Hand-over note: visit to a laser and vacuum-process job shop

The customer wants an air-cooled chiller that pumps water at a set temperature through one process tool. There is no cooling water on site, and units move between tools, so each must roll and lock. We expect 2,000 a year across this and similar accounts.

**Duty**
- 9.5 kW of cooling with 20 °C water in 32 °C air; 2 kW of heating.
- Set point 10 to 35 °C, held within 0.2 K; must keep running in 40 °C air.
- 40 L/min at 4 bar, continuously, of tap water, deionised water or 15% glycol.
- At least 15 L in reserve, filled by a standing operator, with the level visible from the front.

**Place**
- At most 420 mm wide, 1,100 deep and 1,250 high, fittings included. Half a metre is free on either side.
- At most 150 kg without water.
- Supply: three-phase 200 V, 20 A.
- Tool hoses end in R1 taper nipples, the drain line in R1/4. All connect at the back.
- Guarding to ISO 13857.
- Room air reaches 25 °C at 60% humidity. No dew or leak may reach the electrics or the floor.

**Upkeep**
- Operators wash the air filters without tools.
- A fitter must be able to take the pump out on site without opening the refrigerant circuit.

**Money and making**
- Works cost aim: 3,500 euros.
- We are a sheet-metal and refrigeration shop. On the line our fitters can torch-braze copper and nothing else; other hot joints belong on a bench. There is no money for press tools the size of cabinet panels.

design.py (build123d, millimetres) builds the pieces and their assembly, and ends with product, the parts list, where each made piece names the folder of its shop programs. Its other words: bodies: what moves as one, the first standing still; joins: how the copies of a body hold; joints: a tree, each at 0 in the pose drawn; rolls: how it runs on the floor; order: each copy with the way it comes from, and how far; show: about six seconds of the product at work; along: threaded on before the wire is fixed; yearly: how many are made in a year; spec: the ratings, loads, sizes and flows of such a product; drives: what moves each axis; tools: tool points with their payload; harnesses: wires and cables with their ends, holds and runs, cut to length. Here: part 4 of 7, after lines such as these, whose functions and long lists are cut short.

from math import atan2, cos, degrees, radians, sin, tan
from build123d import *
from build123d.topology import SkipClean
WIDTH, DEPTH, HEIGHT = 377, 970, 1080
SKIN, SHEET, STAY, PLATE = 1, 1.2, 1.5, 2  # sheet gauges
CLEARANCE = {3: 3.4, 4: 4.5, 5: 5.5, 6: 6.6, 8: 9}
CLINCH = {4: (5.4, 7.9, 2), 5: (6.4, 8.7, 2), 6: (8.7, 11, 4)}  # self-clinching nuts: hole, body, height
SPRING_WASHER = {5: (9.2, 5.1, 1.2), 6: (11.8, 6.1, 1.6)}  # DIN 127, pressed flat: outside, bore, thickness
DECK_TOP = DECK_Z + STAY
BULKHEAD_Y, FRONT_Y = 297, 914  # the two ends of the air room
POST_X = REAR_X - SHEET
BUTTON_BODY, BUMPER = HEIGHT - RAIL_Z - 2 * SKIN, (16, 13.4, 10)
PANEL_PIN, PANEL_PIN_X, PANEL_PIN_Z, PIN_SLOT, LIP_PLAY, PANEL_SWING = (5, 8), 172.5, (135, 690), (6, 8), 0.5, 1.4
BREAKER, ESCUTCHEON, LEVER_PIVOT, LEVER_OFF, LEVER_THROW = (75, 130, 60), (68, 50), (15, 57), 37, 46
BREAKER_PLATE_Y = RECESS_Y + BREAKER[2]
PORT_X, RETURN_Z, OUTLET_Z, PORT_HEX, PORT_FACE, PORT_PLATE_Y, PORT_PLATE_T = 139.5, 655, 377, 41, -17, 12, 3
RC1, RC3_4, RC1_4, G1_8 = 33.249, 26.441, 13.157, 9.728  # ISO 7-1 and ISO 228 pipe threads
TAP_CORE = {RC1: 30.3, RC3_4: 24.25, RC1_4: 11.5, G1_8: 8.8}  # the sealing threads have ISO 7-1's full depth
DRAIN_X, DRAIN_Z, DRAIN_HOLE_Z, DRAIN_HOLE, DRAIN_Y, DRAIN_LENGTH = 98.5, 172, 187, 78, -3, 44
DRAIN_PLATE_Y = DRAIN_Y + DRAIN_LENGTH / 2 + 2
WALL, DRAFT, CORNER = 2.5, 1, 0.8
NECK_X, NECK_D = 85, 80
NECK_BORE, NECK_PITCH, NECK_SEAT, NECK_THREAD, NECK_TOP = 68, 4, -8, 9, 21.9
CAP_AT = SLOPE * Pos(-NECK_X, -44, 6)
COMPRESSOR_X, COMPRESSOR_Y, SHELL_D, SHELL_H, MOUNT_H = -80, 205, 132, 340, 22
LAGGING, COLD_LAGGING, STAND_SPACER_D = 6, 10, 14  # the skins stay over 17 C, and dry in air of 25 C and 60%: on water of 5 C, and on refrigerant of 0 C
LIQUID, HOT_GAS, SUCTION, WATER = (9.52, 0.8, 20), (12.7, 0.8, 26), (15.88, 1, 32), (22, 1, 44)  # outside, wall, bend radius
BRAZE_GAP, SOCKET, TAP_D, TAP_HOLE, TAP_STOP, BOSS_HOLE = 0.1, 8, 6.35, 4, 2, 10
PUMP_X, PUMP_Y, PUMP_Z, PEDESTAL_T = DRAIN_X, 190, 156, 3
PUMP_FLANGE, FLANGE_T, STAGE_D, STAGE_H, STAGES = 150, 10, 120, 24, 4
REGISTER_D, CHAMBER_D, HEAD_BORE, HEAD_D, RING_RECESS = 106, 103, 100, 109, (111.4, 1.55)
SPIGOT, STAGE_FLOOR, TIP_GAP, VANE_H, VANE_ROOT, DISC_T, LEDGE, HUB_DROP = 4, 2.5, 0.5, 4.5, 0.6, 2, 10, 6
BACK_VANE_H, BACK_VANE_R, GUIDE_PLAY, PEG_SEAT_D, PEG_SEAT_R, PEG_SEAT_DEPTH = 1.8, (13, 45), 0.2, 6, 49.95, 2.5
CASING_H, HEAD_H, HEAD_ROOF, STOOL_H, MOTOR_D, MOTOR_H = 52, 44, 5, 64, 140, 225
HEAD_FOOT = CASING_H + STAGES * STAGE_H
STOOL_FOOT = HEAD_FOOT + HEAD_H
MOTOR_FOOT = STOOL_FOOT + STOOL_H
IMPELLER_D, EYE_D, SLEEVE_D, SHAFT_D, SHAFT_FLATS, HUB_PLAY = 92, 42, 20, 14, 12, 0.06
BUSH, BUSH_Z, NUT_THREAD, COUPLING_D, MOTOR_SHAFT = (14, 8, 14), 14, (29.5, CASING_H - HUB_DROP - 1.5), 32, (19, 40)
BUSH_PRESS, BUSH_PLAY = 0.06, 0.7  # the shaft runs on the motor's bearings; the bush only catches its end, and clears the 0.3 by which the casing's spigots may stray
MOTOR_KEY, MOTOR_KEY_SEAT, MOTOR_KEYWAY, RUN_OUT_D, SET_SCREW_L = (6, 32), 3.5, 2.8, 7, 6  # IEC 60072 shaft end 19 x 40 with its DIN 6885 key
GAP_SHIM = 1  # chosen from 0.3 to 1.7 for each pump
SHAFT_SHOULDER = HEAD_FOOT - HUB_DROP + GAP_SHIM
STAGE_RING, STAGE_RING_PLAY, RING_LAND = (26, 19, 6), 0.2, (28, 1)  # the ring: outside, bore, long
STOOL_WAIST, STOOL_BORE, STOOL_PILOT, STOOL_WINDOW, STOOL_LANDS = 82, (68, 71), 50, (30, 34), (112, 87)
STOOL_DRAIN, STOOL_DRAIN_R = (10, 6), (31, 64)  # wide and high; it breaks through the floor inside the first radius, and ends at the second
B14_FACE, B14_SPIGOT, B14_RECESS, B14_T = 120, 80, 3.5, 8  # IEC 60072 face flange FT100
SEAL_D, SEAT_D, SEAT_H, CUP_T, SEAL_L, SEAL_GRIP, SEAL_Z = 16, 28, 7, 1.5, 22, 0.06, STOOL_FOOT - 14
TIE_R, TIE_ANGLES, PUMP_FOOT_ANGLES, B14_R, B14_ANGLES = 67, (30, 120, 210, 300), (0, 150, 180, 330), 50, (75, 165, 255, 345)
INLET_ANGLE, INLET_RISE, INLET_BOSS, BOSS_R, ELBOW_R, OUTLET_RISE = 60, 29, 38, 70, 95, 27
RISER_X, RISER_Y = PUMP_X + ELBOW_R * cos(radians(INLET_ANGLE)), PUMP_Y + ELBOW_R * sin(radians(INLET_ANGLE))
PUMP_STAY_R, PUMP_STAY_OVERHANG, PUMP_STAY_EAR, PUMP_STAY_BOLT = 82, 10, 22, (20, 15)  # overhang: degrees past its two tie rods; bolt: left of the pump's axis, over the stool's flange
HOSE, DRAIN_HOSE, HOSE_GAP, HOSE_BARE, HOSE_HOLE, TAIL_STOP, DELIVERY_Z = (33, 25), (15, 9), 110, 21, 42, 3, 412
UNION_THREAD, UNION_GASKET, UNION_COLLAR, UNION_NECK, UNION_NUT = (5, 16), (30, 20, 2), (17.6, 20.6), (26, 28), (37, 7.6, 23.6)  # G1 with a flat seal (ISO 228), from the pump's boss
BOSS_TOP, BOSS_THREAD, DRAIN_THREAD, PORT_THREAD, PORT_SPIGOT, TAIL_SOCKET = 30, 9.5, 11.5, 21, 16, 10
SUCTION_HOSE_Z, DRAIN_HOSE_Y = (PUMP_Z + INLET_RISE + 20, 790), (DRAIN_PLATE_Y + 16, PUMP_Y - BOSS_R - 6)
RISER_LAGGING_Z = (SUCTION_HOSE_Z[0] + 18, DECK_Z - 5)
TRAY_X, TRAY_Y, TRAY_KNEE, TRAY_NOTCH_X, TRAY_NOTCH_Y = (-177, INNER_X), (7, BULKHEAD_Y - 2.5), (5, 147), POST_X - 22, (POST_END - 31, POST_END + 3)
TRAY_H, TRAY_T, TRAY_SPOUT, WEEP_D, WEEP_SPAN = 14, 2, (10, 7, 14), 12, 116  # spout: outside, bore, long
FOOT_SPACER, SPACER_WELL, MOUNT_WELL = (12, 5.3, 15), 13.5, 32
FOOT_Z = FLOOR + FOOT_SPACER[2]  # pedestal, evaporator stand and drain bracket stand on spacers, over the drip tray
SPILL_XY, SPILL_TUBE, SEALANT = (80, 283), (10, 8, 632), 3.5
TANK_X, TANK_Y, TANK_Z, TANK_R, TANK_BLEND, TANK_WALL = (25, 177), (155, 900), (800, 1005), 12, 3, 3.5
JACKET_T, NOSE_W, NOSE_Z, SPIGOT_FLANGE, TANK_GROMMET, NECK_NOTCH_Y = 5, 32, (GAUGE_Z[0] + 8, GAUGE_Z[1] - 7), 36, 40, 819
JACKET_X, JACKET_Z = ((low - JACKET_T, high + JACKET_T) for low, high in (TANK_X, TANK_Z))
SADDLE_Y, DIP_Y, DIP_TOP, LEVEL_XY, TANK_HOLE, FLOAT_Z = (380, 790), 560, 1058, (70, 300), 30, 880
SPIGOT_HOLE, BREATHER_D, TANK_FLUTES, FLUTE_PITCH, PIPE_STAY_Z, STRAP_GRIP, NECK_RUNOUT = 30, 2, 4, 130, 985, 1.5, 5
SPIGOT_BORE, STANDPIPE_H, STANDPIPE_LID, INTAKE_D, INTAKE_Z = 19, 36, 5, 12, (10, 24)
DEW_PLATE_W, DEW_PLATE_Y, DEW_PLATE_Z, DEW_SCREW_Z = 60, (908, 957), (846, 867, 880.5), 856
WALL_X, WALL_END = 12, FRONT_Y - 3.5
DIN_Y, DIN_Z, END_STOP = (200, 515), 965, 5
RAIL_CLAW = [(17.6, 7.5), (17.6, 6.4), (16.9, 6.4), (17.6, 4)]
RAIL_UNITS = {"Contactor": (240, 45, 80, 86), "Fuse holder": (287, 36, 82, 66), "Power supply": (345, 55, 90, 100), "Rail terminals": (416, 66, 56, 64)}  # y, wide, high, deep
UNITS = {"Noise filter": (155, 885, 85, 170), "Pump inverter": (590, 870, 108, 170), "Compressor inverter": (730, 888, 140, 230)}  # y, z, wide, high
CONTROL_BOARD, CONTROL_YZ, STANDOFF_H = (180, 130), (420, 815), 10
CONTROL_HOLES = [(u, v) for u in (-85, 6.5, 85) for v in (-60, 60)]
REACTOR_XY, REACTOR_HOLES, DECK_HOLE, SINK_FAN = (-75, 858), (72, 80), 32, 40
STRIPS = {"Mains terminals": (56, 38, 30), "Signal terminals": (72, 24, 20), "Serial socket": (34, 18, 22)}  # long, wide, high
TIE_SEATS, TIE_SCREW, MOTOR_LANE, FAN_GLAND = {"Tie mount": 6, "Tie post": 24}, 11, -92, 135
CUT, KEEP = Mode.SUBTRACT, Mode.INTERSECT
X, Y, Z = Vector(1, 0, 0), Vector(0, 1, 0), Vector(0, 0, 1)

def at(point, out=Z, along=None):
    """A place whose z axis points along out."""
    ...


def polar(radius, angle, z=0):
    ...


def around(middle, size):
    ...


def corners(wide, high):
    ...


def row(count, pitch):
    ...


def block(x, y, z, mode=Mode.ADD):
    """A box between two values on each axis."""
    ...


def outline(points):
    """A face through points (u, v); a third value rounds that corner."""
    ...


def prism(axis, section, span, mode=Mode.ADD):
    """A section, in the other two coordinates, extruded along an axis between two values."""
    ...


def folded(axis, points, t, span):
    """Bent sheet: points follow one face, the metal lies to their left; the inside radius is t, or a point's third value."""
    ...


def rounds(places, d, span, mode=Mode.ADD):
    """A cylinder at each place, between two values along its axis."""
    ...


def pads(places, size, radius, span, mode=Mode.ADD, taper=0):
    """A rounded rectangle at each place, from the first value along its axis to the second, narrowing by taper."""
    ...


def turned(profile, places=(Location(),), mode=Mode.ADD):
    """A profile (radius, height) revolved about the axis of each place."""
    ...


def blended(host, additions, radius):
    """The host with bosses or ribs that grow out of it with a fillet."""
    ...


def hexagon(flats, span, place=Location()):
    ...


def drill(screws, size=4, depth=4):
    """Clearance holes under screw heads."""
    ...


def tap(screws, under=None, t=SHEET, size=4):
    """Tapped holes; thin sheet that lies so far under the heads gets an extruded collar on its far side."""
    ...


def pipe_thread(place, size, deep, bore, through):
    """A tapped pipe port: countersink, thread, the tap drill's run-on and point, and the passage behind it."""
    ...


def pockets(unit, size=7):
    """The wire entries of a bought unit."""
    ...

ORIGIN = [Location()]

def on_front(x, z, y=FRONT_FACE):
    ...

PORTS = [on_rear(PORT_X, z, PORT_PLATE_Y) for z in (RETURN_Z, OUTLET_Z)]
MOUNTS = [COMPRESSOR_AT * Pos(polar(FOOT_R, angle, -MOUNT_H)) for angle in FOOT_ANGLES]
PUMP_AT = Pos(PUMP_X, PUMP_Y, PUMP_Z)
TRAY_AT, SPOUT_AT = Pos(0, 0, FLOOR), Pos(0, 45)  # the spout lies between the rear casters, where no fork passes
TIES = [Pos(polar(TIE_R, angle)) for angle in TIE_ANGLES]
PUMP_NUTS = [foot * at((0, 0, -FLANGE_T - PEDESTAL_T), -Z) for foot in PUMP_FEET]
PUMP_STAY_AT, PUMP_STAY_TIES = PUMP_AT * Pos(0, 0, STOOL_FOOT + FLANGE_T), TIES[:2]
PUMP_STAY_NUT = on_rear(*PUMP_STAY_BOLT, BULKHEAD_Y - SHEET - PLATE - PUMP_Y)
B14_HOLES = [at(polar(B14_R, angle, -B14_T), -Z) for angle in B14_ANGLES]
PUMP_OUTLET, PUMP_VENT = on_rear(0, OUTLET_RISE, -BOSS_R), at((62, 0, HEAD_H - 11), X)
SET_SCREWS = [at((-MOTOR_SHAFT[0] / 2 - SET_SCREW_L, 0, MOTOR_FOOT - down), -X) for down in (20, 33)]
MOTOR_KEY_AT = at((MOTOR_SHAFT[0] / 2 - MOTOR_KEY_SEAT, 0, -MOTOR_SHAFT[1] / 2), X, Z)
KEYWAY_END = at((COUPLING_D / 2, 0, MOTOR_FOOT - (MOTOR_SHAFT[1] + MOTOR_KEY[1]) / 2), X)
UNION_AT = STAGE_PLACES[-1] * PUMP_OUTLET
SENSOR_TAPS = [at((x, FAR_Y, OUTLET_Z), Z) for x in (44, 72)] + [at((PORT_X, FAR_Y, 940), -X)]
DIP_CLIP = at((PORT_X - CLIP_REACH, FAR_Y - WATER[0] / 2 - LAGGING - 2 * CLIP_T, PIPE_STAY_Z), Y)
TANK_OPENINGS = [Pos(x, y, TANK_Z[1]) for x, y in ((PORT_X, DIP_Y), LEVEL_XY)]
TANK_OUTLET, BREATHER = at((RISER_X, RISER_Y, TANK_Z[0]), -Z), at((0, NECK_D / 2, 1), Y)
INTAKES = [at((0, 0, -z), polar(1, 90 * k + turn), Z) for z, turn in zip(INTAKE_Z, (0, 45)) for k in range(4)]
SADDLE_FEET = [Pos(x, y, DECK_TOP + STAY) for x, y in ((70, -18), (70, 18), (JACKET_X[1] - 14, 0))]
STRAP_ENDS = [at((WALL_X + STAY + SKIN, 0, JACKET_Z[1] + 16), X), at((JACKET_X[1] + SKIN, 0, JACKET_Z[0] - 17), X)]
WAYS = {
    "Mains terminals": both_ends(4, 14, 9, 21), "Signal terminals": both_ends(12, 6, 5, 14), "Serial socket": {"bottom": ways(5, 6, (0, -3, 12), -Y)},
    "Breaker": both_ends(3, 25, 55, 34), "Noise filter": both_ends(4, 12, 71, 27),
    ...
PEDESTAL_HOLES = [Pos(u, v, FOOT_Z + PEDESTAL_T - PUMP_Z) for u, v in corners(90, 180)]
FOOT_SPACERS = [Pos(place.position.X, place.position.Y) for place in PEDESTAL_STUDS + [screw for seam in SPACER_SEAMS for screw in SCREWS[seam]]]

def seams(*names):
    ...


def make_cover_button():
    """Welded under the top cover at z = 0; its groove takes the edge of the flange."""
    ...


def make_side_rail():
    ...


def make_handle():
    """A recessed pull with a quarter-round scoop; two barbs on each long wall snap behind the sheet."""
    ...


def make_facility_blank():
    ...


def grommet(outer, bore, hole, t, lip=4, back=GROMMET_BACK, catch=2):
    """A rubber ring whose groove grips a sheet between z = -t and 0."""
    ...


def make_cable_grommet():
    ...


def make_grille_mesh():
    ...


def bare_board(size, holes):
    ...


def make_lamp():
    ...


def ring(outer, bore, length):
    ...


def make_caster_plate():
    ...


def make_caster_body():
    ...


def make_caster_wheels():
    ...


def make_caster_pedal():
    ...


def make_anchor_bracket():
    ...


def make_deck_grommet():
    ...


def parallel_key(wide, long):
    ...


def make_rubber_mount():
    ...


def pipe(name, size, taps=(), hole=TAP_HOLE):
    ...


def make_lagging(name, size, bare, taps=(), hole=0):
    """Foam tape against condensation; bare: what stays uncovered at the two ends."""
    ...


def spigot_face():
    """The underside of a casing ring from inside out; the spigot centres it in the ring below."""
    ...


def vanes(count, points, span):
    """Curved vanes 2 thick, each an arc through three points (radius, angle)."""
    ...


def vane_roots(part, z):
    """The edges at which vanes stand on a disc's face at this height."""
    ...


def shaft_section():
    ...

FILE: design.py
def make_impeller():
    """Semi-open, six vanes bent back for clockwise running as seen from the motor; the hubs stack on the shaft's two flats."""
    # Six back vanes spin the water behind the disc and so lower its pressure: the four stages pull down with 260 N at most, where plain discs would with 1100
    tips, hub, top = STAGE_FLOOR - SPIGOT + TIP_GAP, SLEEVE_D / 2, STAGE_H - HUB_DROP
    disc, journal = tips + VANE_H, (STAGE_RING[1] - STAGE_RING_PLAY) / 2
    with BuildPart() as part:
        turned([(0, -HUB_DROP), (hub, -HUB_DROP), (hub, disc, 3), (IMPELLER_D / 2, disc), (IMPELLER_D / 2, disc + DISC_T), (hub, disc + DISC_T, 1),
                (hub, LEDGE - 1), (journal, LEDGE), (journal, top - 0.3), (journal - 0.3, top), (0, top)])
        vanes(6, [(EYE_D / 2 - 1, 0), (33, 45), (IMPELLER_D / 2 - 1.8, 78)], (tips, disc + 0.5))
        with BuildSketch(Plane.XY.offset(disc + DISC_T)):
            with PolarLocations(sum(BACK_VANE_R) / 2, 6, 30):
                SlotOverall(BACK_VANE_R[1] - BACK_VANE_R[0], 2)
        extrude(amount=BACK_VANE_H)
        fillet(vane_roots(part, disc) + vane_roots(part, disc + DISC_T), VANE_ROOT)
        prism("z", shaft_section(), (-HUB_DROP, top), CUT)
    return part.part


def make_return_guide():
    """Leads the water from one impeller's rim to the next one's eye; the stage's pressure holds it down on the ledge, and one longer nose keeps it from turning."""
    nose, span = REGISTER_D / 2 - 2.65, (LEDGE, STAGE_H - SPIGOT - GUIDE_PLAY)
    curve = [(nose, 0), (37, -30), (EYE_D / 2 + 1, -47)]
    with BuildPart() as part:
        rounds(ORIGIN, STAGE_D, (LEDGE - DISC_T, LEDGE))
        vanes(7, curve, span)
        fillet(vane_roots(part, LEDGE), VANE_ROOT)
        rounds(ORIGIN, IMPELLER_D, (0, STAGE_H), KEEP)
        vanes(7, curve, span)
        rounds(PolarLocations(nose, 7).locations, 5, span)
        rounds([Pos(nose, 0, LEDGE)], 5, (-DISC_T, 0))
        rounds(ORIGIN, RING_LAND[0], (LEDGE, LEDGE + RING_LAND[1]))
        rounds(ORIGIN, SLEEVE_D + 1, (0, STAGE_H), CUT)
    return part.part


def make_interstage_ring():
    """Centres itself on the impeller's hub, and the stage's pressure holds it on the guide's land; the next hub keeps it captive. It lets 2.5 l/min run back."""
    return ring(*STAGE_RING)


def pump_head_body():
    """Delivery chamber with the seal's seat, the stool's pilot and bosses for the delivery pipe and the air vent."""
    # The seat hangs from the ceiling: the seal's faces lie 7 under the crown of the delivery bore, by which the air leaves as the pump fills
    inner, outer, pilot, ceiling, seat, faces = HEAD_BORE / 2, HEAD_D / 2, STOOL_PILOT / 2 - 0.03, HEAD_H - HEAD_ROOF, SEAT_D / 2, SEAL_Z - HEAD_FOOT
    with BuildPart() as chamber:
        turned([(inner, -SPIGOT), *spigot_face(), (STAGE_D / 2, 7), (outer, 7, 2), (outer, HEAD_H), (pilot, HEAD_H), (pilot, HEAD_H + 3.5), (pilot - 0.5, HEAD_H + 4), (10, HEAD_H + 4),
                (10, faces + SEAT_H), (seat, faces + SEAT_H), (seat, faces + 1.5), (seat + 0.5, faces), (seat + 4, faces), (seat + 4, ceiling, 2), (inner, ceiling, 1)])
    with BuildPart() as bosses:
        rounds([PUMP_OUTLET], 30, (-20, 0))
        rounds([PUMP_VENT], 18, (-11, 0))
        rounds(ORIGIN, 2 * inner + 2, (0, HEAD_H), CUT)
    with BuildPart() as part:
        blended(chamber.part, bosses.part, 0.8)
    return part.part


def make_pump_head():
    with BuildPart() as part:
        add(pump_head_body())
        rounds([PUMP_OUTLET], WATER[0] + BRAZE_GAP, (-TAIL_SOCKET, 0), CUT)
        rounds([PUMP_OUTLET], WATER[0] - 2 * WATER[1], (-25, 0), CUT)
        rounds([PUMP_VENT], G1_8, (-15, 0), CUT)
    return part.part


def make_vent_plug():
    with BuildPart() as part:
        hexagon(14, (0, 5))
        rounds(ORIGIN, G1_8, (-8, 0))
    return part.part


def stool_drains(below=0):
    """Two grooves across the stool's foot. The pump head's top is their floor, 11 under the flinger: weep and dew run off there, over its rim."""
    (wide, high), (inner, outer), start = STOOL_DRAIN, STOOL_DRAIN_R, STOOL_PILOT / 2 - 3
    lean = tan(radians(5 * DRAFT))
    foot, crest = wide / 2 + below * lean, wide / 2 - (FLANGE_T + 1) * lean
    with BuildPart() as grooves:
        prism("y", [(start - 1 - below * lean, -below), (outer + below * lean, -below), (outer - high * lean, high, 2), (inner, high), (inner - 0.5, FLANGE_T + 1), (start, FLANGE_T + 1)], (-wide, wide))
        prism("x", [(-foot, -below), (foot, -below), (crest, FLANGE_T + 1), (-crest, FLANGE_T + 1)], (0, PUMP_FLANGE), KEEP)
        mirror(about=Plane.YZ)
    return grooves.part


def motor_stool_body():
    """Centres the motor (IEC 80, B14) on the head; two windows reach the set screws and show a leaking seal."""
    pilot, waist, spigot, under = STOOL_PILOT / 2, STOOL_WAIST / 2, B14_SPIGOT / 2 + 0.02, STOOL_H - B14_T
    lower, upper = (d / 2 for d in STOOL_LANDS)
    with BuildPart() as part:
        turned([(pilot, 0.5), (pilot + 0.5, 0), (PUMP_FLANGE / 2, 0), (PUMP_FLANGE / 2, FLANGE_T), (lower, FLANGE_T), (lower, FLANGE_T + 1.5), (waist, FLANGE_T + 2.8, 2),
                (waist, under - 2, 2), (upper, under - 1.5), (upper, under), (B14_FACE / 2, under), (B14_FACE / 2, STOOL_H), (spigot + 0.5, STOOL_H), (spigot, STOOL_H - 0.5),
                (spigot, STOOL_H - B14_RECESS), (STOOL_BORE[1] / 2, STOOL_H - B14_RECESS), (STOOL_BORE[0] / 2, FLANGE_T, 3), (pilot, FLANGE_T)])
        pads([at((0, 0, 34.5), way) for way in (X, -X)], STOOL_WINDOW, 8, (waist + 1, 25), CUT, 3)
        add(stool_drains(), mode=CUT)
    return part.part


def make_motor_stool():
    with BuildPart() as part:
        add(motor_stool_body())
        rounds(TIES, CLEARANCE[8], (0, FLANGE_T), CUT)
        drill([Pos(0, 0, STOOL_H) * hole for hole in B14_HOLES], 6, B14_T)
    return part.part


def make_pump_shaft():
    """From below: centre hole, journal, M10 for the nut, two flats for the impellers, seal seat, and a keyed socket whose floor stops on the end of the motor's shaft."""
    nut, shoulder, top, floor = CASING_H - HUB_DROP + 1, SHAFT_SHOULDER, MOTOR_FOOT - 8, MOTOR_FOOT - MOTOR_SHAFT[1]
    journal, r, seal, outer, socket, tip = (BUSH[1] - BUSH_PLAY) / 2, (SHAFT_D - HUB_PLAY) / 2, SEAL_D / 2, COUPLING_D / 2, MOTOR_SHAFT[0] / 2 + 0.01, BUSH_Z + 2
    with BuildPart() as part:
        turned([(0, tip + 2.5), (1.45, tip), (journal - 0.5, tip), (journal, tip + 1), (journal, NUT_THREAD[0]), (5, NUT_THREAD[0] + 1), (5, nut), (r - 0.5, nut), (r, nut + 0.5),
                (r, shoulder - 2.5), (r - 0.3, shoulder - 1.3), (r - 0.3, shoulder, 0.28),  # relief, so that the gap shim seats on the shoulder
                (seal - 0.3, shoulder), (seal, shoulder + 1), (seal, floor - 8, 1.5), (outer - 1, floor - 8), (outer, floor - 7), (outer, top - 0.5), (outer - 0.5, top),
                (socket + 0.5, top), (socket, top - 0.5), (socket, floor), (0, floor)])
        pads([Pos(x, 0) for x in around(0, SHAFT_FLATS - HUB_PLAY + SHAFT_D)], (SHAFT_D, 2 * SHAFT_D), 0, (nut, shoulder), CUT)
        rounds(SET_SCREWS, 6, (-10, 1), CUT)
        rounds([KEYWAY_END], RUN_OUT_D, (-10, 0), CUT)  # the keyway's tool runs out into this hole
        block((0, MOTOR_SHAFT[0] / 2 + MOTOR_KEYWAY), around(0, MOTOR_KEY[0]), (KEYWAY_END.position.Z, top), CUT)
    return part.part


def make_gap_shim():
    """Sets the vanes' tip gap. With motor, stool and head together, the shaft's shoulder is gauged from the head's joint face, and the shim makes that up to 6.0 within 0.05."""
    # That takes out the scatter of motor, stool, head and shaft; the turned hubs and casings and the bearing's end play leave the gap between 0.2 and 0.8 at worst
    return ring(SLEEVE_D, SHAFT_D, GAP_SHIM)


def make_seal_spacer():
    """Backs the seal's spring on the gap shim."""
    return ring(SLEEVE_D, SEAL_D + 1, SEAL_Z - SEAL_L - SHAFT_SHOULDER)


def make_pump_pedestal():
    foot = FOOT_Z + PEDESTAL_T - PUMP_Z
    with BuildPart() as part:
        folded("x", [(103, foot), (80, foot), (80, 0), (-80, 0), (-80, foot), (-103, foot)], PEDESTAL_T, (-77, 77))
        for side in (-1, 1):
            prism("y", [(side * 77, -15), (side * 58, -32), (side * 58, -70), (side * 77, -70)], (-110, 110), CUT)
        rounds(PUMP_NUTS, CLINCH[6][0], (-PEDESTAL_T, 0), CUT)
        drill(PEDESTAL_HOLES, 5)
        rounds([Pos(u, v) for u, v in corners(WEEP_SPAN, WEEP_SPAN)], WEEP_D, (-PEDESTAL_T, 0), CUT)
        rounds([Pos(SPILL_XY[0] - PUMP_X, SPILL_XY[1] - PUMP_Y, foot)], SPILL_TUBE[0] + 1, (-PEDESTAL_T, 0), CUT)
    return part.part


def make_pump_stay():
    """Ties the upright pump to the bulkhead just under its centre of mass, so that it cannot rock on the base; two tie nuts hold it on the stool's flange, at z = 0."""
    (bolt_x, bolt_z), reach, riser = PUMP_STAY_BOLT, BULKHEAD_Y - SHEET - PUMP_Y, polar(ELBOW_R, INLET_ANGLE)
    (right, left), knee = around(bolt_x, PUMP_STAY_EAR), reach - 4 * PLATE
    first, last = polar(PUMP_STAY_R, TIE_ANGLES[0] - PUMP_STAY_OVERHANG), polar(PUMP_STAY_R, TIE_ANGLES[1] + PUMP_STAY_OVERHANG)
    with BuildPart() as part:
        prism("z", [(0, 0), (first.X, first.Y, 5), (left, riser.Y), (left, knee + PLATE), (right, knee + PLATE), (right, knee, PLATE), (last.X, last.Y, 5)], (0, PLATE))
        folded("x", [(knee, 0), (reach, 0), (reach, bolt_z + PUMP_STAY_EAR / 2)], PLATE, (right, left))
        fillet(part.edges().filter_by(Axis.Y).group_by(Axis.Z)[-1], 3)
        rounds(ORIGIN, STOOL_LANDS[0] + 2, (0, PLATE), CUT)
        rounds([Pos(riser)], HOSE[0] + 2 * LAGGING + 4, (0, PLATE), CUT)
        rounds(PUMP_STAY_TIES, CLEARANCE[8], (0, PLATE), CUT)
        rounds([PUMP_STAY_NUT], CLINCH[6][0], (-PLATE, 0), CUT)
    return part.part


def make_drip_tray():
    """Lies under all that can sweat or weep: pump, hoses, ports, evaporator, valves and accumulator. Its spout takes a 10 mm hose under the base."""
    # Collars as high as the rim stand round the foot spacers and the compressor's rear mount, so that no fastening pierces its floor
    (right, left), (back, front), (knee_x, knee_y), (outer, bore, long) = TRAY_X, TRAY_Y, TRAY_KNEE, TRAY_SPOUT
    near, far = TRAY_NOTCH_Y
    left_notch, right_notch = ([(x, near, 8), (notch, near, 3), (notch, far, 3), (x, far, 8)] for x, notch in ((left, TRAY_NOTCH_X), (right, -TRAY_NOTCH_X)))
    rim = outline([(left, back, 8), *left_notch, (left, front, 8), (knee_x, front, 8), (knee_x, knee_y, 12), (right, knee_y, 8), *right_notch[::-1], (right, back, 8)])
    with BuildPart() as part:
        for wall, mode in ((0, Mode.ADD), (TRAY_T, CUT)):
            with BuildPart(mode=mode) as dish:
                with BuildSketch(Plane.XY.offset(TRAY_H)):
                    add(rim)
                    if wall:
                        offset(amount=-wall)
                extrude(amount=wall - TRAY_H, taper=3 * DRAFT)
                fillet(dish.edges().group_by(Axis.Z)[0], 3 - wall)
        for d, places in ((SPACER_WELL, FOOT_SPACERS), (MOUNT_WELL, [TRAY_AT.inverse() * MOUNTS[-1]])):
            turned([(0, 0), (d / 2 + TRAY_T + 0.3, 0), (d / 2 + TRAY_T, TRAY_H), (0, TRAY_H)], places)
            turned([(0, 0), (d / 2 + 0.3, 0), (d / 2, TRAY_H), (0, TRAY_H)], places, CUT)
        turned([(0, 0), (outer / 2 + 0.2, 0), (outer / 2, -long), (0, -long)], [SPOUT_AT])
        turned([(0, TRAY_T), (bore / 2 + 0.2, TRAY_T), (bore / 2, -long), (0, -long)], [SPOUT_AT], CUT)
    return part.part


def make_spill_tube():
    """Hangs flush in the deck, and ends in the drip tray; the pedestal's front foot steadies it, out of the pump's way."""
    return ring(*SPILL_TUBE)


def make_pump_lagging():
    """Foam tape round the stages and the tie rods."""
    with BuildPart() as part:
        with BuildSketch():
            for grow, mode in ((LAGGING, Mode.ADD), (0, CUT)):
                Circle(STAGE_D / 2 + grow, mode=mode)
                with PolarLocations(TIE_R - 5, len(TIE_ANGLES), TIE_ANGLES[0]):
                    SlotCenterToCenter(10, 8 + 2 * grow, mode=mode)
        extrude(amount=STAGES * STAGE_H)
    return part.part


def make_seat_cup():
    """Seals the ceramic seat in the pump head and keeps it from turning."""
    with BuildPart() as part:
        add(ring(SEAT_D + SEAL_GRIP, SEAL_D + 4, SEAT_H))
        rounds(ORIGIN, SEAT_D - 2 * CUP_T - SEAL_GRIP, (0, SEAT_H - CUP_T), CUT)
    return part.part


def make_seal_seat():
    """The lapped ceramic ring on which the carbon runs."""
    return ring(SEAT_D - 2 * CUP_T, SEAL_D + 1, SEAT_H - CUP_T)


def make_seal_head():
    """Carbon ring, bellows and spring, as one bought part; its face is at z = 0."""
    bore = (SEAL_D - SEAL_GRIP) / 2
    with BuildPart() as part:
        turned([(bore, -SEAL_L), (13, -SEAL_L), (13, -19), (11.5, -19), (11.5, -8), (13.5, -8), (13.5, -3), (11.5, -3), (11.5, 0), (bore, 0)])
    return part.part

def make_pump_motor():
    """IEC 80 frame with a B14 face on z = 0, shaft down."""
    r = MOTOR_D / 2
    with BuildPart() as part:
        turned([(0, -3), (40, -3), (40, 0), (60, 0), (60, 14), (r - 8, 18), (r - 8, 165), (r, 165), (r, MOTOR_H, 14), (0, MOTOR_H)])
        pads(PolarLocations(r - 5, 24).locations, (10, 3), 0, (22, 165))
        pads([at((0, 0, 110), -X)], (76, 76), 6, (r - 12, r + 26))  # terminal box
        pads([at((0, 0, 110), -X)], (80, 80), 8, (r + 21, r + 26))
        pads(PolarLocations(36, 18).locations, (32, 5), 2, (MOTOR_H - 6, MOTOR_H), CUT)  # air inlet of the fan cowl
        pockets("Pump motor")
        rounds(B14_HOLES, 6, (-22, -8), CUT)
        turned([(0, -3), (10.05, -3), (10.05, 40), (35.5, 40), (35.5, 140), (10.05, 140), (10.05, 175), (0, 175)], mode=CUT)
    return part.part


def make_pump_rotor():
    """The stock motor's rotor, with its keyed shaft end."""
    r, long = MOTOR_SHAFT[0] / 2, MOTOR_SHAFT[1]
    with BuildPart() as part:
        turned([(0, -long), (r - 1, -long), (r, 1 - long), (r, -3), (10, -3), (10, 40.1), (35, 40.1), (35, 139.9), (10, 139.9), (10, 174), (0, 174)])
        add(MOTOR_KEY_AT * parallel_key(*MOTOR_KEY), mode=CUT)
    return part.part


def make_set_screw():
    """ISO 4029 M6. Its cup bites the motor's shaft, and holds some 2 kN along it against the impellers' 260 N."""
    with BuildPart() as part:
        turned([(0, 0.9 - SET_SCREW_L), (1.5, -SET_SCREW_L), (1.8, -SET_SCREW_L), (3, 1.2 - SET_SCREW_L), (3, 0), (0, 0)])
        with BuildSketch():
            RegularPolygon(1.5, 6, major_radius=False)
        extrude(amount=-2, mode=CUT)
    return part.part


# ======== Water circuit; only the ports, the drain valve and the tank's gauge are seen from outside


def barb(start, bore=HOSE[1], long=30):
    """The outside of a hose barb with three ridges, from its shoulder to its tip."""
    r, tip = bore / 2 + 0.04, start + long
    return [(r, start), *[point for k in (3, 2, 1) for point in ((r, tip - k * long / 5 - 0.5), (r + 0.5, tip - k * long / 5))], (r - 0.5, tip)]


def make_port():
    """Rc1 socket (ISO 7-1), welded into the port plate at z = 0; the pipe is welded in behind."""
    # The thread is cut parallel at the gauge diameter, as Rp1, and takes the same R1 nipple
    face, bore, socket = PORT_PLATE_Y - PORT_FACE, WATER[0] / 2 - WATER[1], (WATER[0] + BRAZE_GAP) / 2
    core, end = TAP_CORE[RC1] / 2, face - PORT_THREAD
    with BuildPart() as part:
        hexagon(PORT_HEX, (-PORT_SPIGOT, face))
        turned([(socket + 0.5, -PORT_SPIGOT), (14.5, -PORT_SPIGOT), (15, 0.5 - PORT_SPIGOT), (15, 0), (23, 0), (23, face - 1.5), (PORT_HEX / 2, face), (RC1 / 2 + 1, face), (RC1 / 2, face - 1),
                (RC1 / 2, end), (core, end), (core, end - 4), (bore, end - 7), (bore, -4), (socket, -4), (socket, 0.5 - PORT_SPIGOT)], mode=KEEP)
    return part.part


def make_port_plate():
    """Takes the fitter's spanner torque into the post."""
    x = POST_X - STAY
    with BuildPart() as part:
        folded("z", [(PORT_X - 26, PORT_PLATE_Y), (x, PORT_PLATE_Y), (x, 35)], PORT_PLATE_T, (OUTLET_Z - 30, RETURN_Z + 30))
        rounds(PORTS, 30.2, (-PORT_PLATE_T, 0), CUT)
        tap(seams("port plate"))
    return part.part


def make_union_nipple():
    """Welded into the pump head's boss, whose face is z = 0."""
    r, bore, (start, face) = WATER[0] / 2, WATER[0] / 2 - WATER[1], UNION_THREAD
    with BuildPart() as part:
        turned([(bore, -TAIL_SOCKET), (r, -TAIL_SOCKET), (r, start), (RC1 / 2, start), (RC1 / 2, face - 1), (RC1 / 2 - 1, face), (bore, face)])
    return part.part


def make_union_liner():
    """Welded on the delivery pipe; the nut draws its collar onto the gasket."""
    (face, back), (neck, end), collar, bore, socket = UNION_COLLAR, UNION_NECK, UNION_GASKET[0] / 2, WATER[0] / 2 - WATER[1], (WATER[0] + BRAZE_GAP) / 2
    with BuildPart() as part:
        turned([(bore, face), (collar, face), (collar, back), (neck / 2, back), (neck / 2, end), (socket, end), (socket, back), (bore, back)])
    return part.part


def make_union_nut():
    flats, *span = UNION_NUT
    with BuildPart() as part:
        hexagon(flats, span)
        rounds(ORIGIN, RC1, (span[0], UNION_COLLAR[1]), CUT)
        rounds(ORIGIN, UNION_NECK[0] + 0.5, span, CUT)
    return part.part


def make_delivery_pipe():
    """With its union undone it draws down out of the hose, and the hose comes off its upper barb; the pump, unbolted, turns on its pedestal and slides out to the left."""
    return pipe("delivery", WATER)


def make_delivery_lagging():
    """Ends short of the union, so that the nut can be run back."""
    with BuildPart() as part:
        add(make_lagging("delivery", WATER, (0, 13)))
        rounds([UNION_AT], 2 * UNION_NUT[0], (0, UNION_NUT[2] + 10), CUT)
    return part.part


def make_inlet_pipe():
    return pipe("inlet", WATER)


def make_outlet_pipe():
    return pipe("outlet", WATER, SENSOR_TAPS[:2], BOSS_HOLE)


def make_return_pipe():
    return pipe("return", WATER)


def make_dip_pipe():
    return pipe("dip", WATER, SENSOR_TAPS[2:], BOSS_HOLE)


def make_hose_tail():
    bore, socket = WATER[0] / 2 - WATER[1], (WATER[0] + BRAZE_GAP) / 2
    with BuildPart() as part:
        turned([(socket, 0.5 - TAIL_SOCKET), (socket + 0.5, -TAIL_SOCKET), (13, -TAIL_SOCKET), (14, 1 - TAIL_SOCKET), (14, TAIL_STOP), *barb(TAIL_STOP), (bore, TAIL_STOP + 30), (bore, 0), (socket, 0)])
    return part.part


def make_sensor_boss():
    """G1/8 socket, measured from the pipe's axis."""
    pilot = (BOSS_HOLE - BRAZE_GAP) / 2
    with BuildPart() as part:
        turned([(0, 8.5), (pilot, 8.5), (pilot, 14), (8, 17), (8, BOSS_TOP - 0.4), (7.6, BOSS_TOP), (0, BOSS_TOP)])
        pipe_thread(Pos(0, 0, BOSS_TOP), G1_8, BOSS_THREAD, 7, BOSS_TOP)
    return part.part


def make_water_sensor():
    with BuildPart() as part:
        turned([(0, -33), (2, -33, 1.5), (2, -8), (G1_8 / 2, -8), (G1_8 / 2, 0), (4, 0), (4, 18), (0, 18)])
        hexagon(14, (0, 6))
    return part.part


def make_water_pressure_sensor():
    with BuildPart() as part:
        turned([(0, -8), (G1_8 / 2, -8), (G1_8 / 2, 7), (10, 7), (10, 36, 2), (5, 36), (5, 46), (0, 46)])
        hexagon(19, (0, 7))
    return part.part


def make_suction_elbow():
    """R3/4 into the pump along -z, barb along +x."""
    reach = ELBOW_R - BOSS_R
    leg = at((0, 0, reach), X)
    with BuildPart() as part:
        turned([(0, -13), (RC3_4 / 2, -13), (RC3_4 / 2, 1), (15, 1), (15, reach + 15, 8), (0, reach + 15)])
        turned([(0, 0), (14, 0), (14, 20), *barb(20), (0, 50)], [leg])
        rounds(ORIGIN, 21, (-13, reach + 10.5), CUT)
        rounds([leg], 20, (0, 50), CUT)
    return part.part


def make_short_hose():
    return ring(*HOSE, HOSE_GAP - 2 * TAIL_STOP)


def make_suction_hose():
    return ring(*HOSE, SUCTION_HOSE_Z[1] - SUCTION_HOSE_Z[0])


def make_riser_lagging():
    """Foam tape on the suction hose, pressed thin where it passes the flange of the motor's stool."""
    riser = [Pos(RISER_X, RISER_Y)]
    with BuildPart() as part:
        rounds(riser, HOSE[0] + 2 * LAGGING, RISER_LAGGING_Z)
        rounds(riser, HOSE[0], RISER_LAGGING_Z, CUT)
        rounds([PUMP_AT], PUMP_FLANGE, (STOOL_FOOT, STOOL_FOOT + FLANGE_T), CUT)
    return part.part


def make_drain_hose():
    return ring(*DRAIN_HOSE, DRAIN_HOSE_Y[1] - DRAIN_HOSE_Y[0])


def make_hose_clamp(hose):
    r = hose[0] / 2 - 0.2
    with BuildPart() as part:
        turned([(r, -4.5), (r + 0.8, -4.5), (r + 0.8, 4.5), (r, 4.5)])
        block((r + 0.3, r + 7), (-7, 7), (-4.5, 4.5))
        hexagon(6, (7, 12), at((r + 3.8, 0, 0), Y))
    return part.part


def tank_body(wall, stub_end=NECK_SEAT):
    """What lies deeper than wall under the tank's skin: fluted sides, the filling stub, and a nose that shows the level."""
    flutes = [sum(TANK_Y) / 2 + y for y in row(TANK_FLUTES, FLUTE_PITCH)]
    sides = [[(x, TANK_Y[0], 18), *[(x + way * deep, y + dy, 18) for y in flutes for deep, dy in ((0, -24), (8, 0), (0, 24))], (x, TANK_Y[1], 18)] for x, way in zip(TANK_X, (1, -1))]
    with BuildSketch() as plan:
        add(outline(sides[1] + sides[0][::-1]))
        if wall:
            offset(amount=-wall)
    with BuildPart() as body:
        prism("z", plan.sketch, (TANK_Z[0] + wall, TANK_Z[1] - wall))
        fillet(body.edges().filter_by(Plane.XY), TANK_R - wall)
        rounds([CAP_AT], NECK_D - 2 * wall, (-100, stub_end))
        fillet(body.edges(Select.NEW), TANK_BLEND + wall)
        with BuildPart() as nose:
            block(around(NECK_X, NOSE_W - 2 * wall), (TANK_Y[1] - 40, DEPTH - 2 - wall), (NOSE_Z[0] + wall, NOSE_Z[1] - wall))
            fillet(nose.edges(), 14 - wall)
        fillet(body.edges(Select.NEW), TANK_BLEND + wall)
    return body.part


def make_tank():
    """Holds 18 litres at the upper mark."""
    with BuildPart() as part:
        add(tank_body(0))
        add(tank_body(TANK_WALL), mode=CUT)
        rounds(TANK_OPENINGS, TANK_HOLE, (-5, 0), CUT)
        rounds([TANK_OUTLET], SPIGOT_HOLE, (-5, 0), CUT)
    return part.part


def make_tank_neck():
    """Spin-welded into the tank's filling stub; the cap's gasket seals on its rim, and a hole in its high side lets the tank breathe."""
    bore, pilot, r = NECK_BORE / 2, NECK_D / 2 - TANK_WALL, NECK_D / 2
    with BuildPart() as part:
        turned([(bore, NECK_SEAT - 6), (pilot - 0.5, NECK_SEAT - 6), (pilot, NECK_SEAT - 5.5), (pilot, NECK_SEAT), (r, NECK_SEAT), (r, NECK_TOP - 1.5), (r - 2.5, NECK_TOP), (bore, NECK_TOP)])
        rounds([BREATHER], BREATHER_D, (bore - r - 1, 0), CUT)
    return part.part


def tank_spigot_body():
    stop, pilot, bore, lid = TANK_Z[0] - SUCTION_HOSE_Z[1], SPIGOT_HOLE / 2, SPIGOT_BORE / 2, STANDPIPE_LID - STANDPIPE_H
    with BuildPart() as part:
        turned([(bore, lid), (0, lid), (0, -STANDPIPE_H), (pilot - 1.5, -STANDPIPE_H), (pilot - 0.5, 1 - STANDPIPE_H), (pilot - 0.5, -TANK_WALL), (pilot, 0.5 - TANK_WALL), (pilot, 0),
                (SPIGOT_FLANGE / 2, 0), (SPIGOT_FLANGE / 2, 4), (14.5, 4), (14.5, stop), *barb(stop), (bore, stop + 30)])
    return part.part


def make_tank_spigot():
    """Spin-welded into the tank's floor. Its closed top breaks the vortex: 45 l/min enter sideways, by eight holes, at 0.8 m/s."""
    with BuildPart() as part:
        add(tank_spigot_body())
        rounds(INTAKES, INTAKE_D, (INTAKE_D / 2, SPIGOT_HOLE), CUT)
    return part.part


def make_tank_grommet():
    return grommet(TANK_GROMMET, WATER[0] - 1, TANK_HOLE, TANK_WALL, lip=3)


def jacket_half(z, way):
    """Closed-cell foam over the tank's top or floor and half of each side, so that the cold tank does not sweat."""
    (near, far), seam = TANK_X, sum(TANK_Z) / 2
    folded("y", [(near, seam), (near, z, TANK_R), (far, z, TANK_R), (far, seam)][::way], JACKET_T, TANK_Y)


def make_upper_jacket():
    with BuildPart() as part:
        jacket_half(TANK_Z[1], 1)
        rounds(TANK_OPENINGS, TANK_GROMMET + 2, (0, JACKET_T), CUT)
        pads([Pos(NECK_X, TANK_Y[1], TANK_Z[1])], (NECK_D + 2 * TANK_BLEND, 2 * (TANK_Y[1] - NECK_NOTCH_Y)), NECK_D / 2, (0, JACKET_T), CUT)
    return part.part


def make_lower_jacket():
    with BuildPart() as part:
        jacket_half(TANK_Z[0], -1)
        rounds([TANK_OUTLET], SPIGOT_FLANGE, (0, JACKET_T), CUT)
    return part.part


def make_rear_pad():
    """Closes an end of the jacket."""
    with BuildPart() as part:
        pads(ORIGIN, [high - low for low, high in (JACKET_X, JACKET_Z)], TANK_R + JACKET_T, (0, JACKET_T))
    return part.part


def make_front_pad():
    """Slotted for the tank's nose; the slot opens out round the filling stub."""
    middle, level, half = sum(TANK_X) / 2 - NECK_X, sum(TANK_Z) / 2, NOSE_W / 2 + TANK_BLEND
    edge = [(half, NOSE_Z[0] - TANK_BLEND, 16), (half, NOSE_Z[1] - 12), (NECK_D / 2 + TANK_BLEND, JACKET_Z[1])]
    with BuildPart() as part:
        add(make_rear_pad())
        prism("z", [(middle + side * u, z - level, *radius) for side in (1, -1) for u, z, *radius in edge[::side]], (0, JACKET_T), CUT)
    return part.part


def make_tank_saddle():
    x, top = JACKET_X[1], JACKET_Z[0]
    with BuildPart() as part:
        folded("y", [(x - 22, DECK_TOP), (x, DECK_TOP), (x, top), (40, top), (40, DECK_TOP), (79, DECK_TOP)], STAY, (-30, 30))
        drill(SADDLE_FEET)
        rounds(SADDLE_FEET, 12, (10, 70), CUT)  # for the screwdriver
        tap(STRAP_ENDS[1:], SKIN, STAY)
    return part.part


def make_tank_strap():
    """Presses into the jacket, and so holds the tank where the fitter has set it to the bezel."""
    wall, x, (floor, top) = WALL_X + STAY, JACKET_X[1], JACKET_Z
    with BuildPart() as part:
        folded("y", [(wall, top + 24), (wall, top - STRAP_GRIP), (x, top - STRAP_GRIP, TANK_R + JACKET_T), (x, floor - 25)], SKIN, (-12.5, 12.5))
        drill(STRAP_ENDS)
    return part.part


def make_dew_plate():
    """Catches what drips from the tank's bare nose, and sheds it behind the front frame, onto the drained side of the deck."""
    (back, front), (low, knee, high) = DEW_PLATE_Y, DEW_PLATE_Z
    with BuildPart() as part:
        folded("x", [(back, low - 6), (FRONT_Y, low), (FRONT_Y, knee), (front, high)], SHEET, around(NECK_X, DEW_PLATE_W))
        tap(seams("dew plate"), SHEET)
    return part.part


def make_pipe_stay():
    """Steadies the dip pipe from the electrical wall."""
    (x, y, _), wall = DIP_CLIP.position, WALL_X + STAY
    with BuildPart() as part:
        folded("z", [(x + 9, y), (wall, y), (wall, y - 20)], STAY, around(PIPE_STAY_Z, 30))
        drill(seams("pipe stay"))
        tap([DIP_CLIP], 0, STAY)
    return part.part


def make_level_switch():
    """A stem with the reed contact, hanging from a plug in the tank's grommet; z = 0 is the float's lower stop."""
    top = TANK_Z[1] + 3 - FLOAT_Z
    with BuildPart() as part:
        turned([(0, -3), (7, -3), (7, 0), (4, 0), (4, 35), (7, 35), (7, 38), (4, 38), (4, top - 14), (11, top - 12), (11, top), (16, top), (16, top + 3), (5, top + 3), (5, top + 12), (0, top + 12)])
    return part.part


def make_float():
    return ring(20, 8.4, 25)


def make_drain_valve():
    """Brass ball valve along y: Rc1/4 socket outward, R1/4 nipple inward."""
    half, axis = DRAIN_LENGTH / 2, at((0, 0, 0), -Y)
    with BuildPart() as part:
        hexagon(18, (-half, half), axis)
        rounds([axis], RC1_4, (-half - 10, -half))
        rounds(ORIGIN, 10, (0, 10))
        rounds([axis], 7, (-half - 10, half), CUT)
        rounds([axis], RC1_4, (half - 11, half), CUT)
        Sphere(6.55, mode=CUT)
        rounds(ORIGIN, 5.1, (0, 10), CUT)
    return part.part


def make_drain_handle():
    with BuildPart() as part:
        Sphere(6.5)
        rounds([at((0, 0, 0), X)], 7, (-7, 7), CUT)
        turned([(0, 5), (2.5, 5), (2.5, 10), (12, 10), (12, 14), (6, 15), (6, 17, 1), (0, 17)])
        for side in (-1, 1):
            prism("y", [(side * 8, 10), (side * 22.5, 10), (side * 22, 31, 1.5), (side * 11, 31, 1.5), (side * 10, 14), (side * 8, 14)], (-3, 3))
    return part.part


def make_drain_socket():
    """Rc1/4 socket and barb, welded into the drain bracket at z = 0."""
    stop = DRAIN_HOSE_Y[0] - DRAIN_PLATE_Y
    with BuildPart() as part:
        turned([(0, -1), (8.7, -1), (9, -0.7), (9, PLATE), (11, PLATE), (11, stop - 0.5), (10.5, stop), *barb(stop, DRAIN_HOSE[1], 20), (0, stop + 20)])
        pipe_thread(at((0, 0, -1), -Z), RC1_4, DRAIN_THREAD, 6, stop + 21)
    return part.part


def make_drain_nipple():
    with BuildPart() as part:
        hexagon(15, (0, 6))
        turned([(0, -9), (RC1_4 / 2, -9), (RC1_4 / 2, 6), *barb(6, DRAIN_HOSE[1], 20), (0, 26)])
        rounds(ORIGIN, 6, (-9, 26), CUT)
    return part.part


def make_drain_bracket():
    """Holds the valve and closes the grommet from behind."""
    y = DRAIN_PLATE_Y
    with BuildPart() as part:
        folded("x", [(y, DRAIN_HOLE_Z + 45), (y, FOOT_Z), (y + 62, FOOT_Z)], PLATE, around(DRAIN_X, 90))
        rounds([on_front(DRAIN_X, DRAIN_Z, y)], 18.2, (0, PLATE), CUT)
        drill(seams("drain bracket"))
    return part.part


# ======== Electrics; only the breaker's face and lever are seen from outside


def foot_plate(size, holes):
    pads(ORIGIN, size, 2, (0, 2))
    drill([Pos(u, v, 2) for u, v in holes])


def screw_wells(unit, d, face):
    """Where the driver reaches each terminal's screw."""
    rounds([Pos(way.position.X, way.position.Y) * Pos(Plane(way).z_dir * 3) for way in WAYS[unit]["top"] + WAYS[unit]["bottom"]], d, (face - 3, face), CUT)


def make_breaker():
    """Three-pole earth leakage breaker; its back is z = 0, its terminals lie in pockets at both ends."""
    wide, high, deep = BREAKER
    v, w = LEVER_PIVOT
    with BuildPart() as part:
        foot_plate((24, high + 24), [(0, end) for end in around(0, high + 12)])
        pads(ORIGIN, (wide, high), 2, (0, deep))
        pads(ORIGIN, ESCUTCHEON, 0, (deep, deep + 1.5))
        pads([Pos(0, v - 3)], (21, 19), 1, (deep, deep + 5))
        block((-6.1, 6.1), (v - 10.5, v + 5), (w - 7, deep + 5), CUT)
        rounds([at((0, v, w), X)], 4.1, (-9, 9), CUT)
        pockets("Breaker", 12)
    return part.part


def make_breaker_lever():
    """Along z from its pivot."""
    with BuildPart() as part:
        rounds([at((0, 0, 0), X)], 4, (-8.9, 8.9))
        rounds([at((0, 0, 0), X)], 9, (-6, 6))
        prism("x", [(-4, 0), (4, 0), (2.5, 27, 1), (-2.5, 27, 1)], (-6, 6))
    return part.part


def terminal_block(unit, pocket):
    """A covered terminal strip with a mounting hole at each end."""
    long, wide, high = STRIPS[unit]
    with BuildPart() as part:
        foot_plate((long + 24, wide), [(u, 0) for u in around(0, long + 12)])
        pads(ORIGIN, (long + 2, wide), 0, (0, high))
        pockets(unit, pocket)
        screw_wells(unit, 0.7 * pocket, high)
    return part.part


def make_serial_socket():
    """Nine-pin D-sub on a small housing. It is plugged with the electrical cover off; the cable leaves by the upper entry."""
    long, wide, high = STRIPS["Serial socket"]
    with BuildPart() as part:
        foot_plate((long + 24, wide), [(u, 0) for u in around(0, long + 12)])
        pads(ORIGIN, (long, wide), 1, (0, high))
        prism("z", [(-8.5, 4, 2), (-7, -4, 2), (7, -4, 2), (8.5, 4, 2)], (high, high + 6))
        pockets("Serial socket", 4)
    return part.part


def make_din_rail():
    """IEC 60715 top hat, 35 x 7.5."""
    half = [(13.5, 0), (13.5, 6.5), (17.5, 6.5), (17.5, 7.5), (12.5, 7.5), (12.5, 1)]
    with BuildPart() as part:
        prism("x", half + [(-v, w) for v, w in half[::-1]], around(0, DIN_Y[1] - DIN_Y[0]))
        drill([Pos(u, 0, 1) for u in around(0, DIN_Y[1] - DIN_Y[0] - 16)])
    return part.part


def make_rail_unit(unit):
    """A unit that snaps over the rail, with a row of terminals in each shoulder."""
    _, wide, high, deep = RAIL_UNITS[unit]
    half = [*RAIL_CLAW, (high / 2, 4), (high / 2, deep - 20), (20, deep - 20), (20, deep)]
    with BuildPart() as part:
        prism("x", half + [(-v, w) for v, w in half[::-1]], around(0, wide))
        pockets(unit, 6.5)
        screw_wells(unit, 5, deep - 20)
    return part.part


def make_end_stop():
    """Snaps onto the rail and keeps the row of units from sliding."""
    half = [*RAIL_CLAW, (23, 4), (23, 20, 2), (12, 35, 2)]
    with BuildPart() as part:
        prism("x", half + [(-v, *rest) for v, *rest in half[::-1]], around(0, END_STOP))
    return part.part


def make_noise_filter():
    _, _, wide, high = UNITS["Noise filter"]
    with BuildPart() as part:
        foot_plate((wide, high), corners(wide - 12, high - 12))
        pads(ORIGIN, (wide, high - 44), 3, (0, 62))
        pads(ORIGIN, (52, high - 12), 1, (14, 42))
        pockets("Noise filter")
        screw_wells("Noise filter", 5, 42)
    return part.part


def inverter(unit, deep):
    """A drive on its finned sink; two fans blow down between the fins toward the deck's slots."""
    _, _, wide, high = UNITS[unit]
    fans = [at((u, high / 2 - 14, 22), Y) for u in row(2, SINK_FAN + 2)]
    with BuildPart() as part:
        foot_plate((wide, high), corners(wide - 12, high - 12))
        pads([Pos(u, 0) for u in row(int(wide / 9), 9)], (2, high - 28), 0, (2, 50))
        pads(ORIGIN, (wide, high - 28), 4, (50, deep))
        pads([Pos(0, 25)], (wide - 50, 50), 3, (deep, deep + 3))  # keypad
        pads([Pos(0, 36)], (40, 15), 1, (deep + 2, deep + 3), CUT)
        pads([Pos(u, 13) for u in row(4, 12)], (9, 9), 2, (deep + 3, deep + 4))
        pads([Pos(u, -35) for u in row(int(wide / 10), 8)], (3, 36), 0, (deep - 2, deep), CUT)
        pads(fans, (SINK_FAN, SINK_FAN), 3, (0, 10))
        rounds(fans, SINK_FAN - 2, (0, 10), CUT)
        rounds(fans, 22, (0, 9))
        pads([fan * Rot(0, 0, 72 * k) * Pos(14, 0, 5) * Rot(55, 0, 0) for fan in fans for k in range(5)], (8, 0.8), 0, (-4.5, 4.5))
        pockets(unit)
    return part.part


def make_reactor():
    with BuildPart() as part:
        foot_plate((86, 96), corners(*REACTOR_HOLES))
        pads(ORIGIN, (42, 96), 0, (2, 84))
        pads(ORIGIN, (76, 62), 14, (19, 67))
        pads(ORIGIN, (30, 20), 1, (84, 98))
        pockets("Reactor")
    return part.part


def make_control_board():
    return bare_board(CONTROL_BOARD, CONTROL_HOLES)


def make_tie_mount(seat):
    """A saddle with a tunnel for the tie, beside its screw."""
    with BuildPart() as part:
        pads([Pos(0, -TIE_SCREW / 2)], (12, TIE_SCREW + 11), 3, (0, 2))
        pads(ORIGIN, (12, 9), 1, (0, seat))
        block((-2.7, 2.7), (-5, 5), (seat - 4, seat - 2), CUT)
        drill([Pos(0, -TIE_SCREW, 2)])
    return part.part


def make_pillar(long):
    with BuildPart() as part:
        hexagon(7, (0, long))
        rounds(ORIGIN, 4, (-8, 0))
        rounds(ORIGIN, 4, (long - 10, long), CUT)
    return part.part


# ======== Standard parts


def pan_screw(d, long, head, high):
    with BuildPart() as part:
        turned([(0, -long), (d / 2 - 0.4, -long), (d / 2, 0.4 - long), (d / 2, 0), (head / 2, 0), (head / 2, 0.45 * high), (0.3 * head, high), (0, high)])
        pads([Location(), Rot(0, 0, 90)], (d, 0.9), 0, (high / 2, high), CUT)
    return part.part


def bolt(d, long, flats, high):
    with BuildPart() as part:
        hexagon(flats, (0, high))
        rounds(ORIGIN, d, (-long, 0))
    return part.part


def nut(d, flats, high):
    with BuildPart() as part:
        hexagon(flats, (0, high))
        rounds(ORIGIN, d, (0, high), CUT)
    return part.part


def lock_nut(d, flats, high, overall):
    """ISO 7040, with a nylon ring in its collar."""
    with BuildPart() as part:
        add(nut(d, flats, high))
        turned([(d / 2, high), (0.47 * flats, high), (0.4 * flats, overall), (d / 2, overall)])
    return part.part


def pin(d, long):
    with BuildPart() as part:
        rounds(ORIGIN, d, (0, long))
    return part.part


def make_panel_pin():
    """ISO 13918 flanged pin, welded by capacitor discharge, which leaves the sheet's other face unmarked."""
    d, long = PANEL_PIN
    with BuildPart() as part:
        turned([(0, 0), (d / 2 + 0.75, 0), (d / 2 + 0.75, 0.8), (d / 2, 0.8), (d / 2, long - 0.8), (d / 2 - 0.8, long), (0, long)])
    return part.part


def o_ring(bore, cord):
    with BuildPart() as part:
        Torus((bore + cord) / 2, cord / 2)
    return part.part


def make_bumper():
    """Self-adhesive; its glued face is z = 0."""
    root, tip, high = BUMPER
    with BuildPart() as part:
        turned([(0, -high), (tip / 2, -high), (root / 2, 0), (0, 0)])
    return part.part


def make_rivet():
    with BuildPart() as part:
        turned([(0, 1.8), (2.6, 1.8, 1.7), (2.6, 0), (1.5, 0), (1.5, -2), (2.6, -2), (2.6, -3.8, 1.7), (0, -3.8)])
    return part.part


def make_clinch_nut(d):
    hole, body, high = CLINCH[d]
    with BuildPart() as part:
        turned([(d / 2, -0.9), (hole / 2, -0.9), (hole / 2, 0), (body / 2, 0), (body / 2, high), (d / 2, high)])
    return part.part


if __name__ == "__main__":
    screw_m4, floor_screw, screw_m3, board_screw = pan_screw(4, 8, 8, 3.1), pan_screw(4, 5, 8, 3.1), pan_screw(3, 6, 5.6, 2.4), pan_screw(2.9, 8, 5.5, 2.4)
    bolt_m5, bolt_m6, spring_m5, spring_m6 = bolt(5, 10, 8, 3.5), bolt(6, 20, 10, 4), ring(*SPRING_WASHER[5]), ring(*SPRING_WASHER[6])
    nut_m5, nut_m8, lock_m5, lock_m6, washer_m5 = nut(5, 8, 4.7), nut(8, 13, 6.8), lock_nut(5, 8, 4.7, 6.2), lock_nut(6, 10, 5.2, 7), ring(10, 5.3, 1)
    clinch_m4, clinch_m5, clinch_m6, cover_button, bumper = *map(make_clinch_nut, CLINCH), make_cover_button(), make_bumper()
    stud_m5, mount_stud, weld_stud, tie_rod = pin(5, 14), pin(6, 42), pin(6, 25), pin(8, -215)
    mount, mount_sleeve, mount_washer = make_rubber_mount(), ring(9, 6.4, MOUNT_H + 7.5), ring(25, 6.4, 1.5)
    rivet, standoff, set_screw, pillar = make_rivet(), ring(4.2, 3, STANDOFF_H), make_set_screw(), make_pillar(BREAKER_PLATE_Y - SKIN)
    grille_magnet, filter_magnet, pump_ring = pin(15, 3), pin(8, 3), o_ring(REGISTER_D, 2)
    caster_plate, caster_body, caster_wheels, caster_pedal = make_caster_plate(), make_caster_body(), make_caster_wheels(), make_caster_pedal()
    anchor_bracket, handle, side_rail, facility_blank = make_anchor_bracket(), make_handle(), make_side_rail(), make_facility_blank()
    cable_grommet, deck_grommet, tank_grommet, grille_mesh, lamp = make_cable_grommet(), make_deck_grommet(), make_tank_grommet(), make_grille_mesh(), make_lamp()
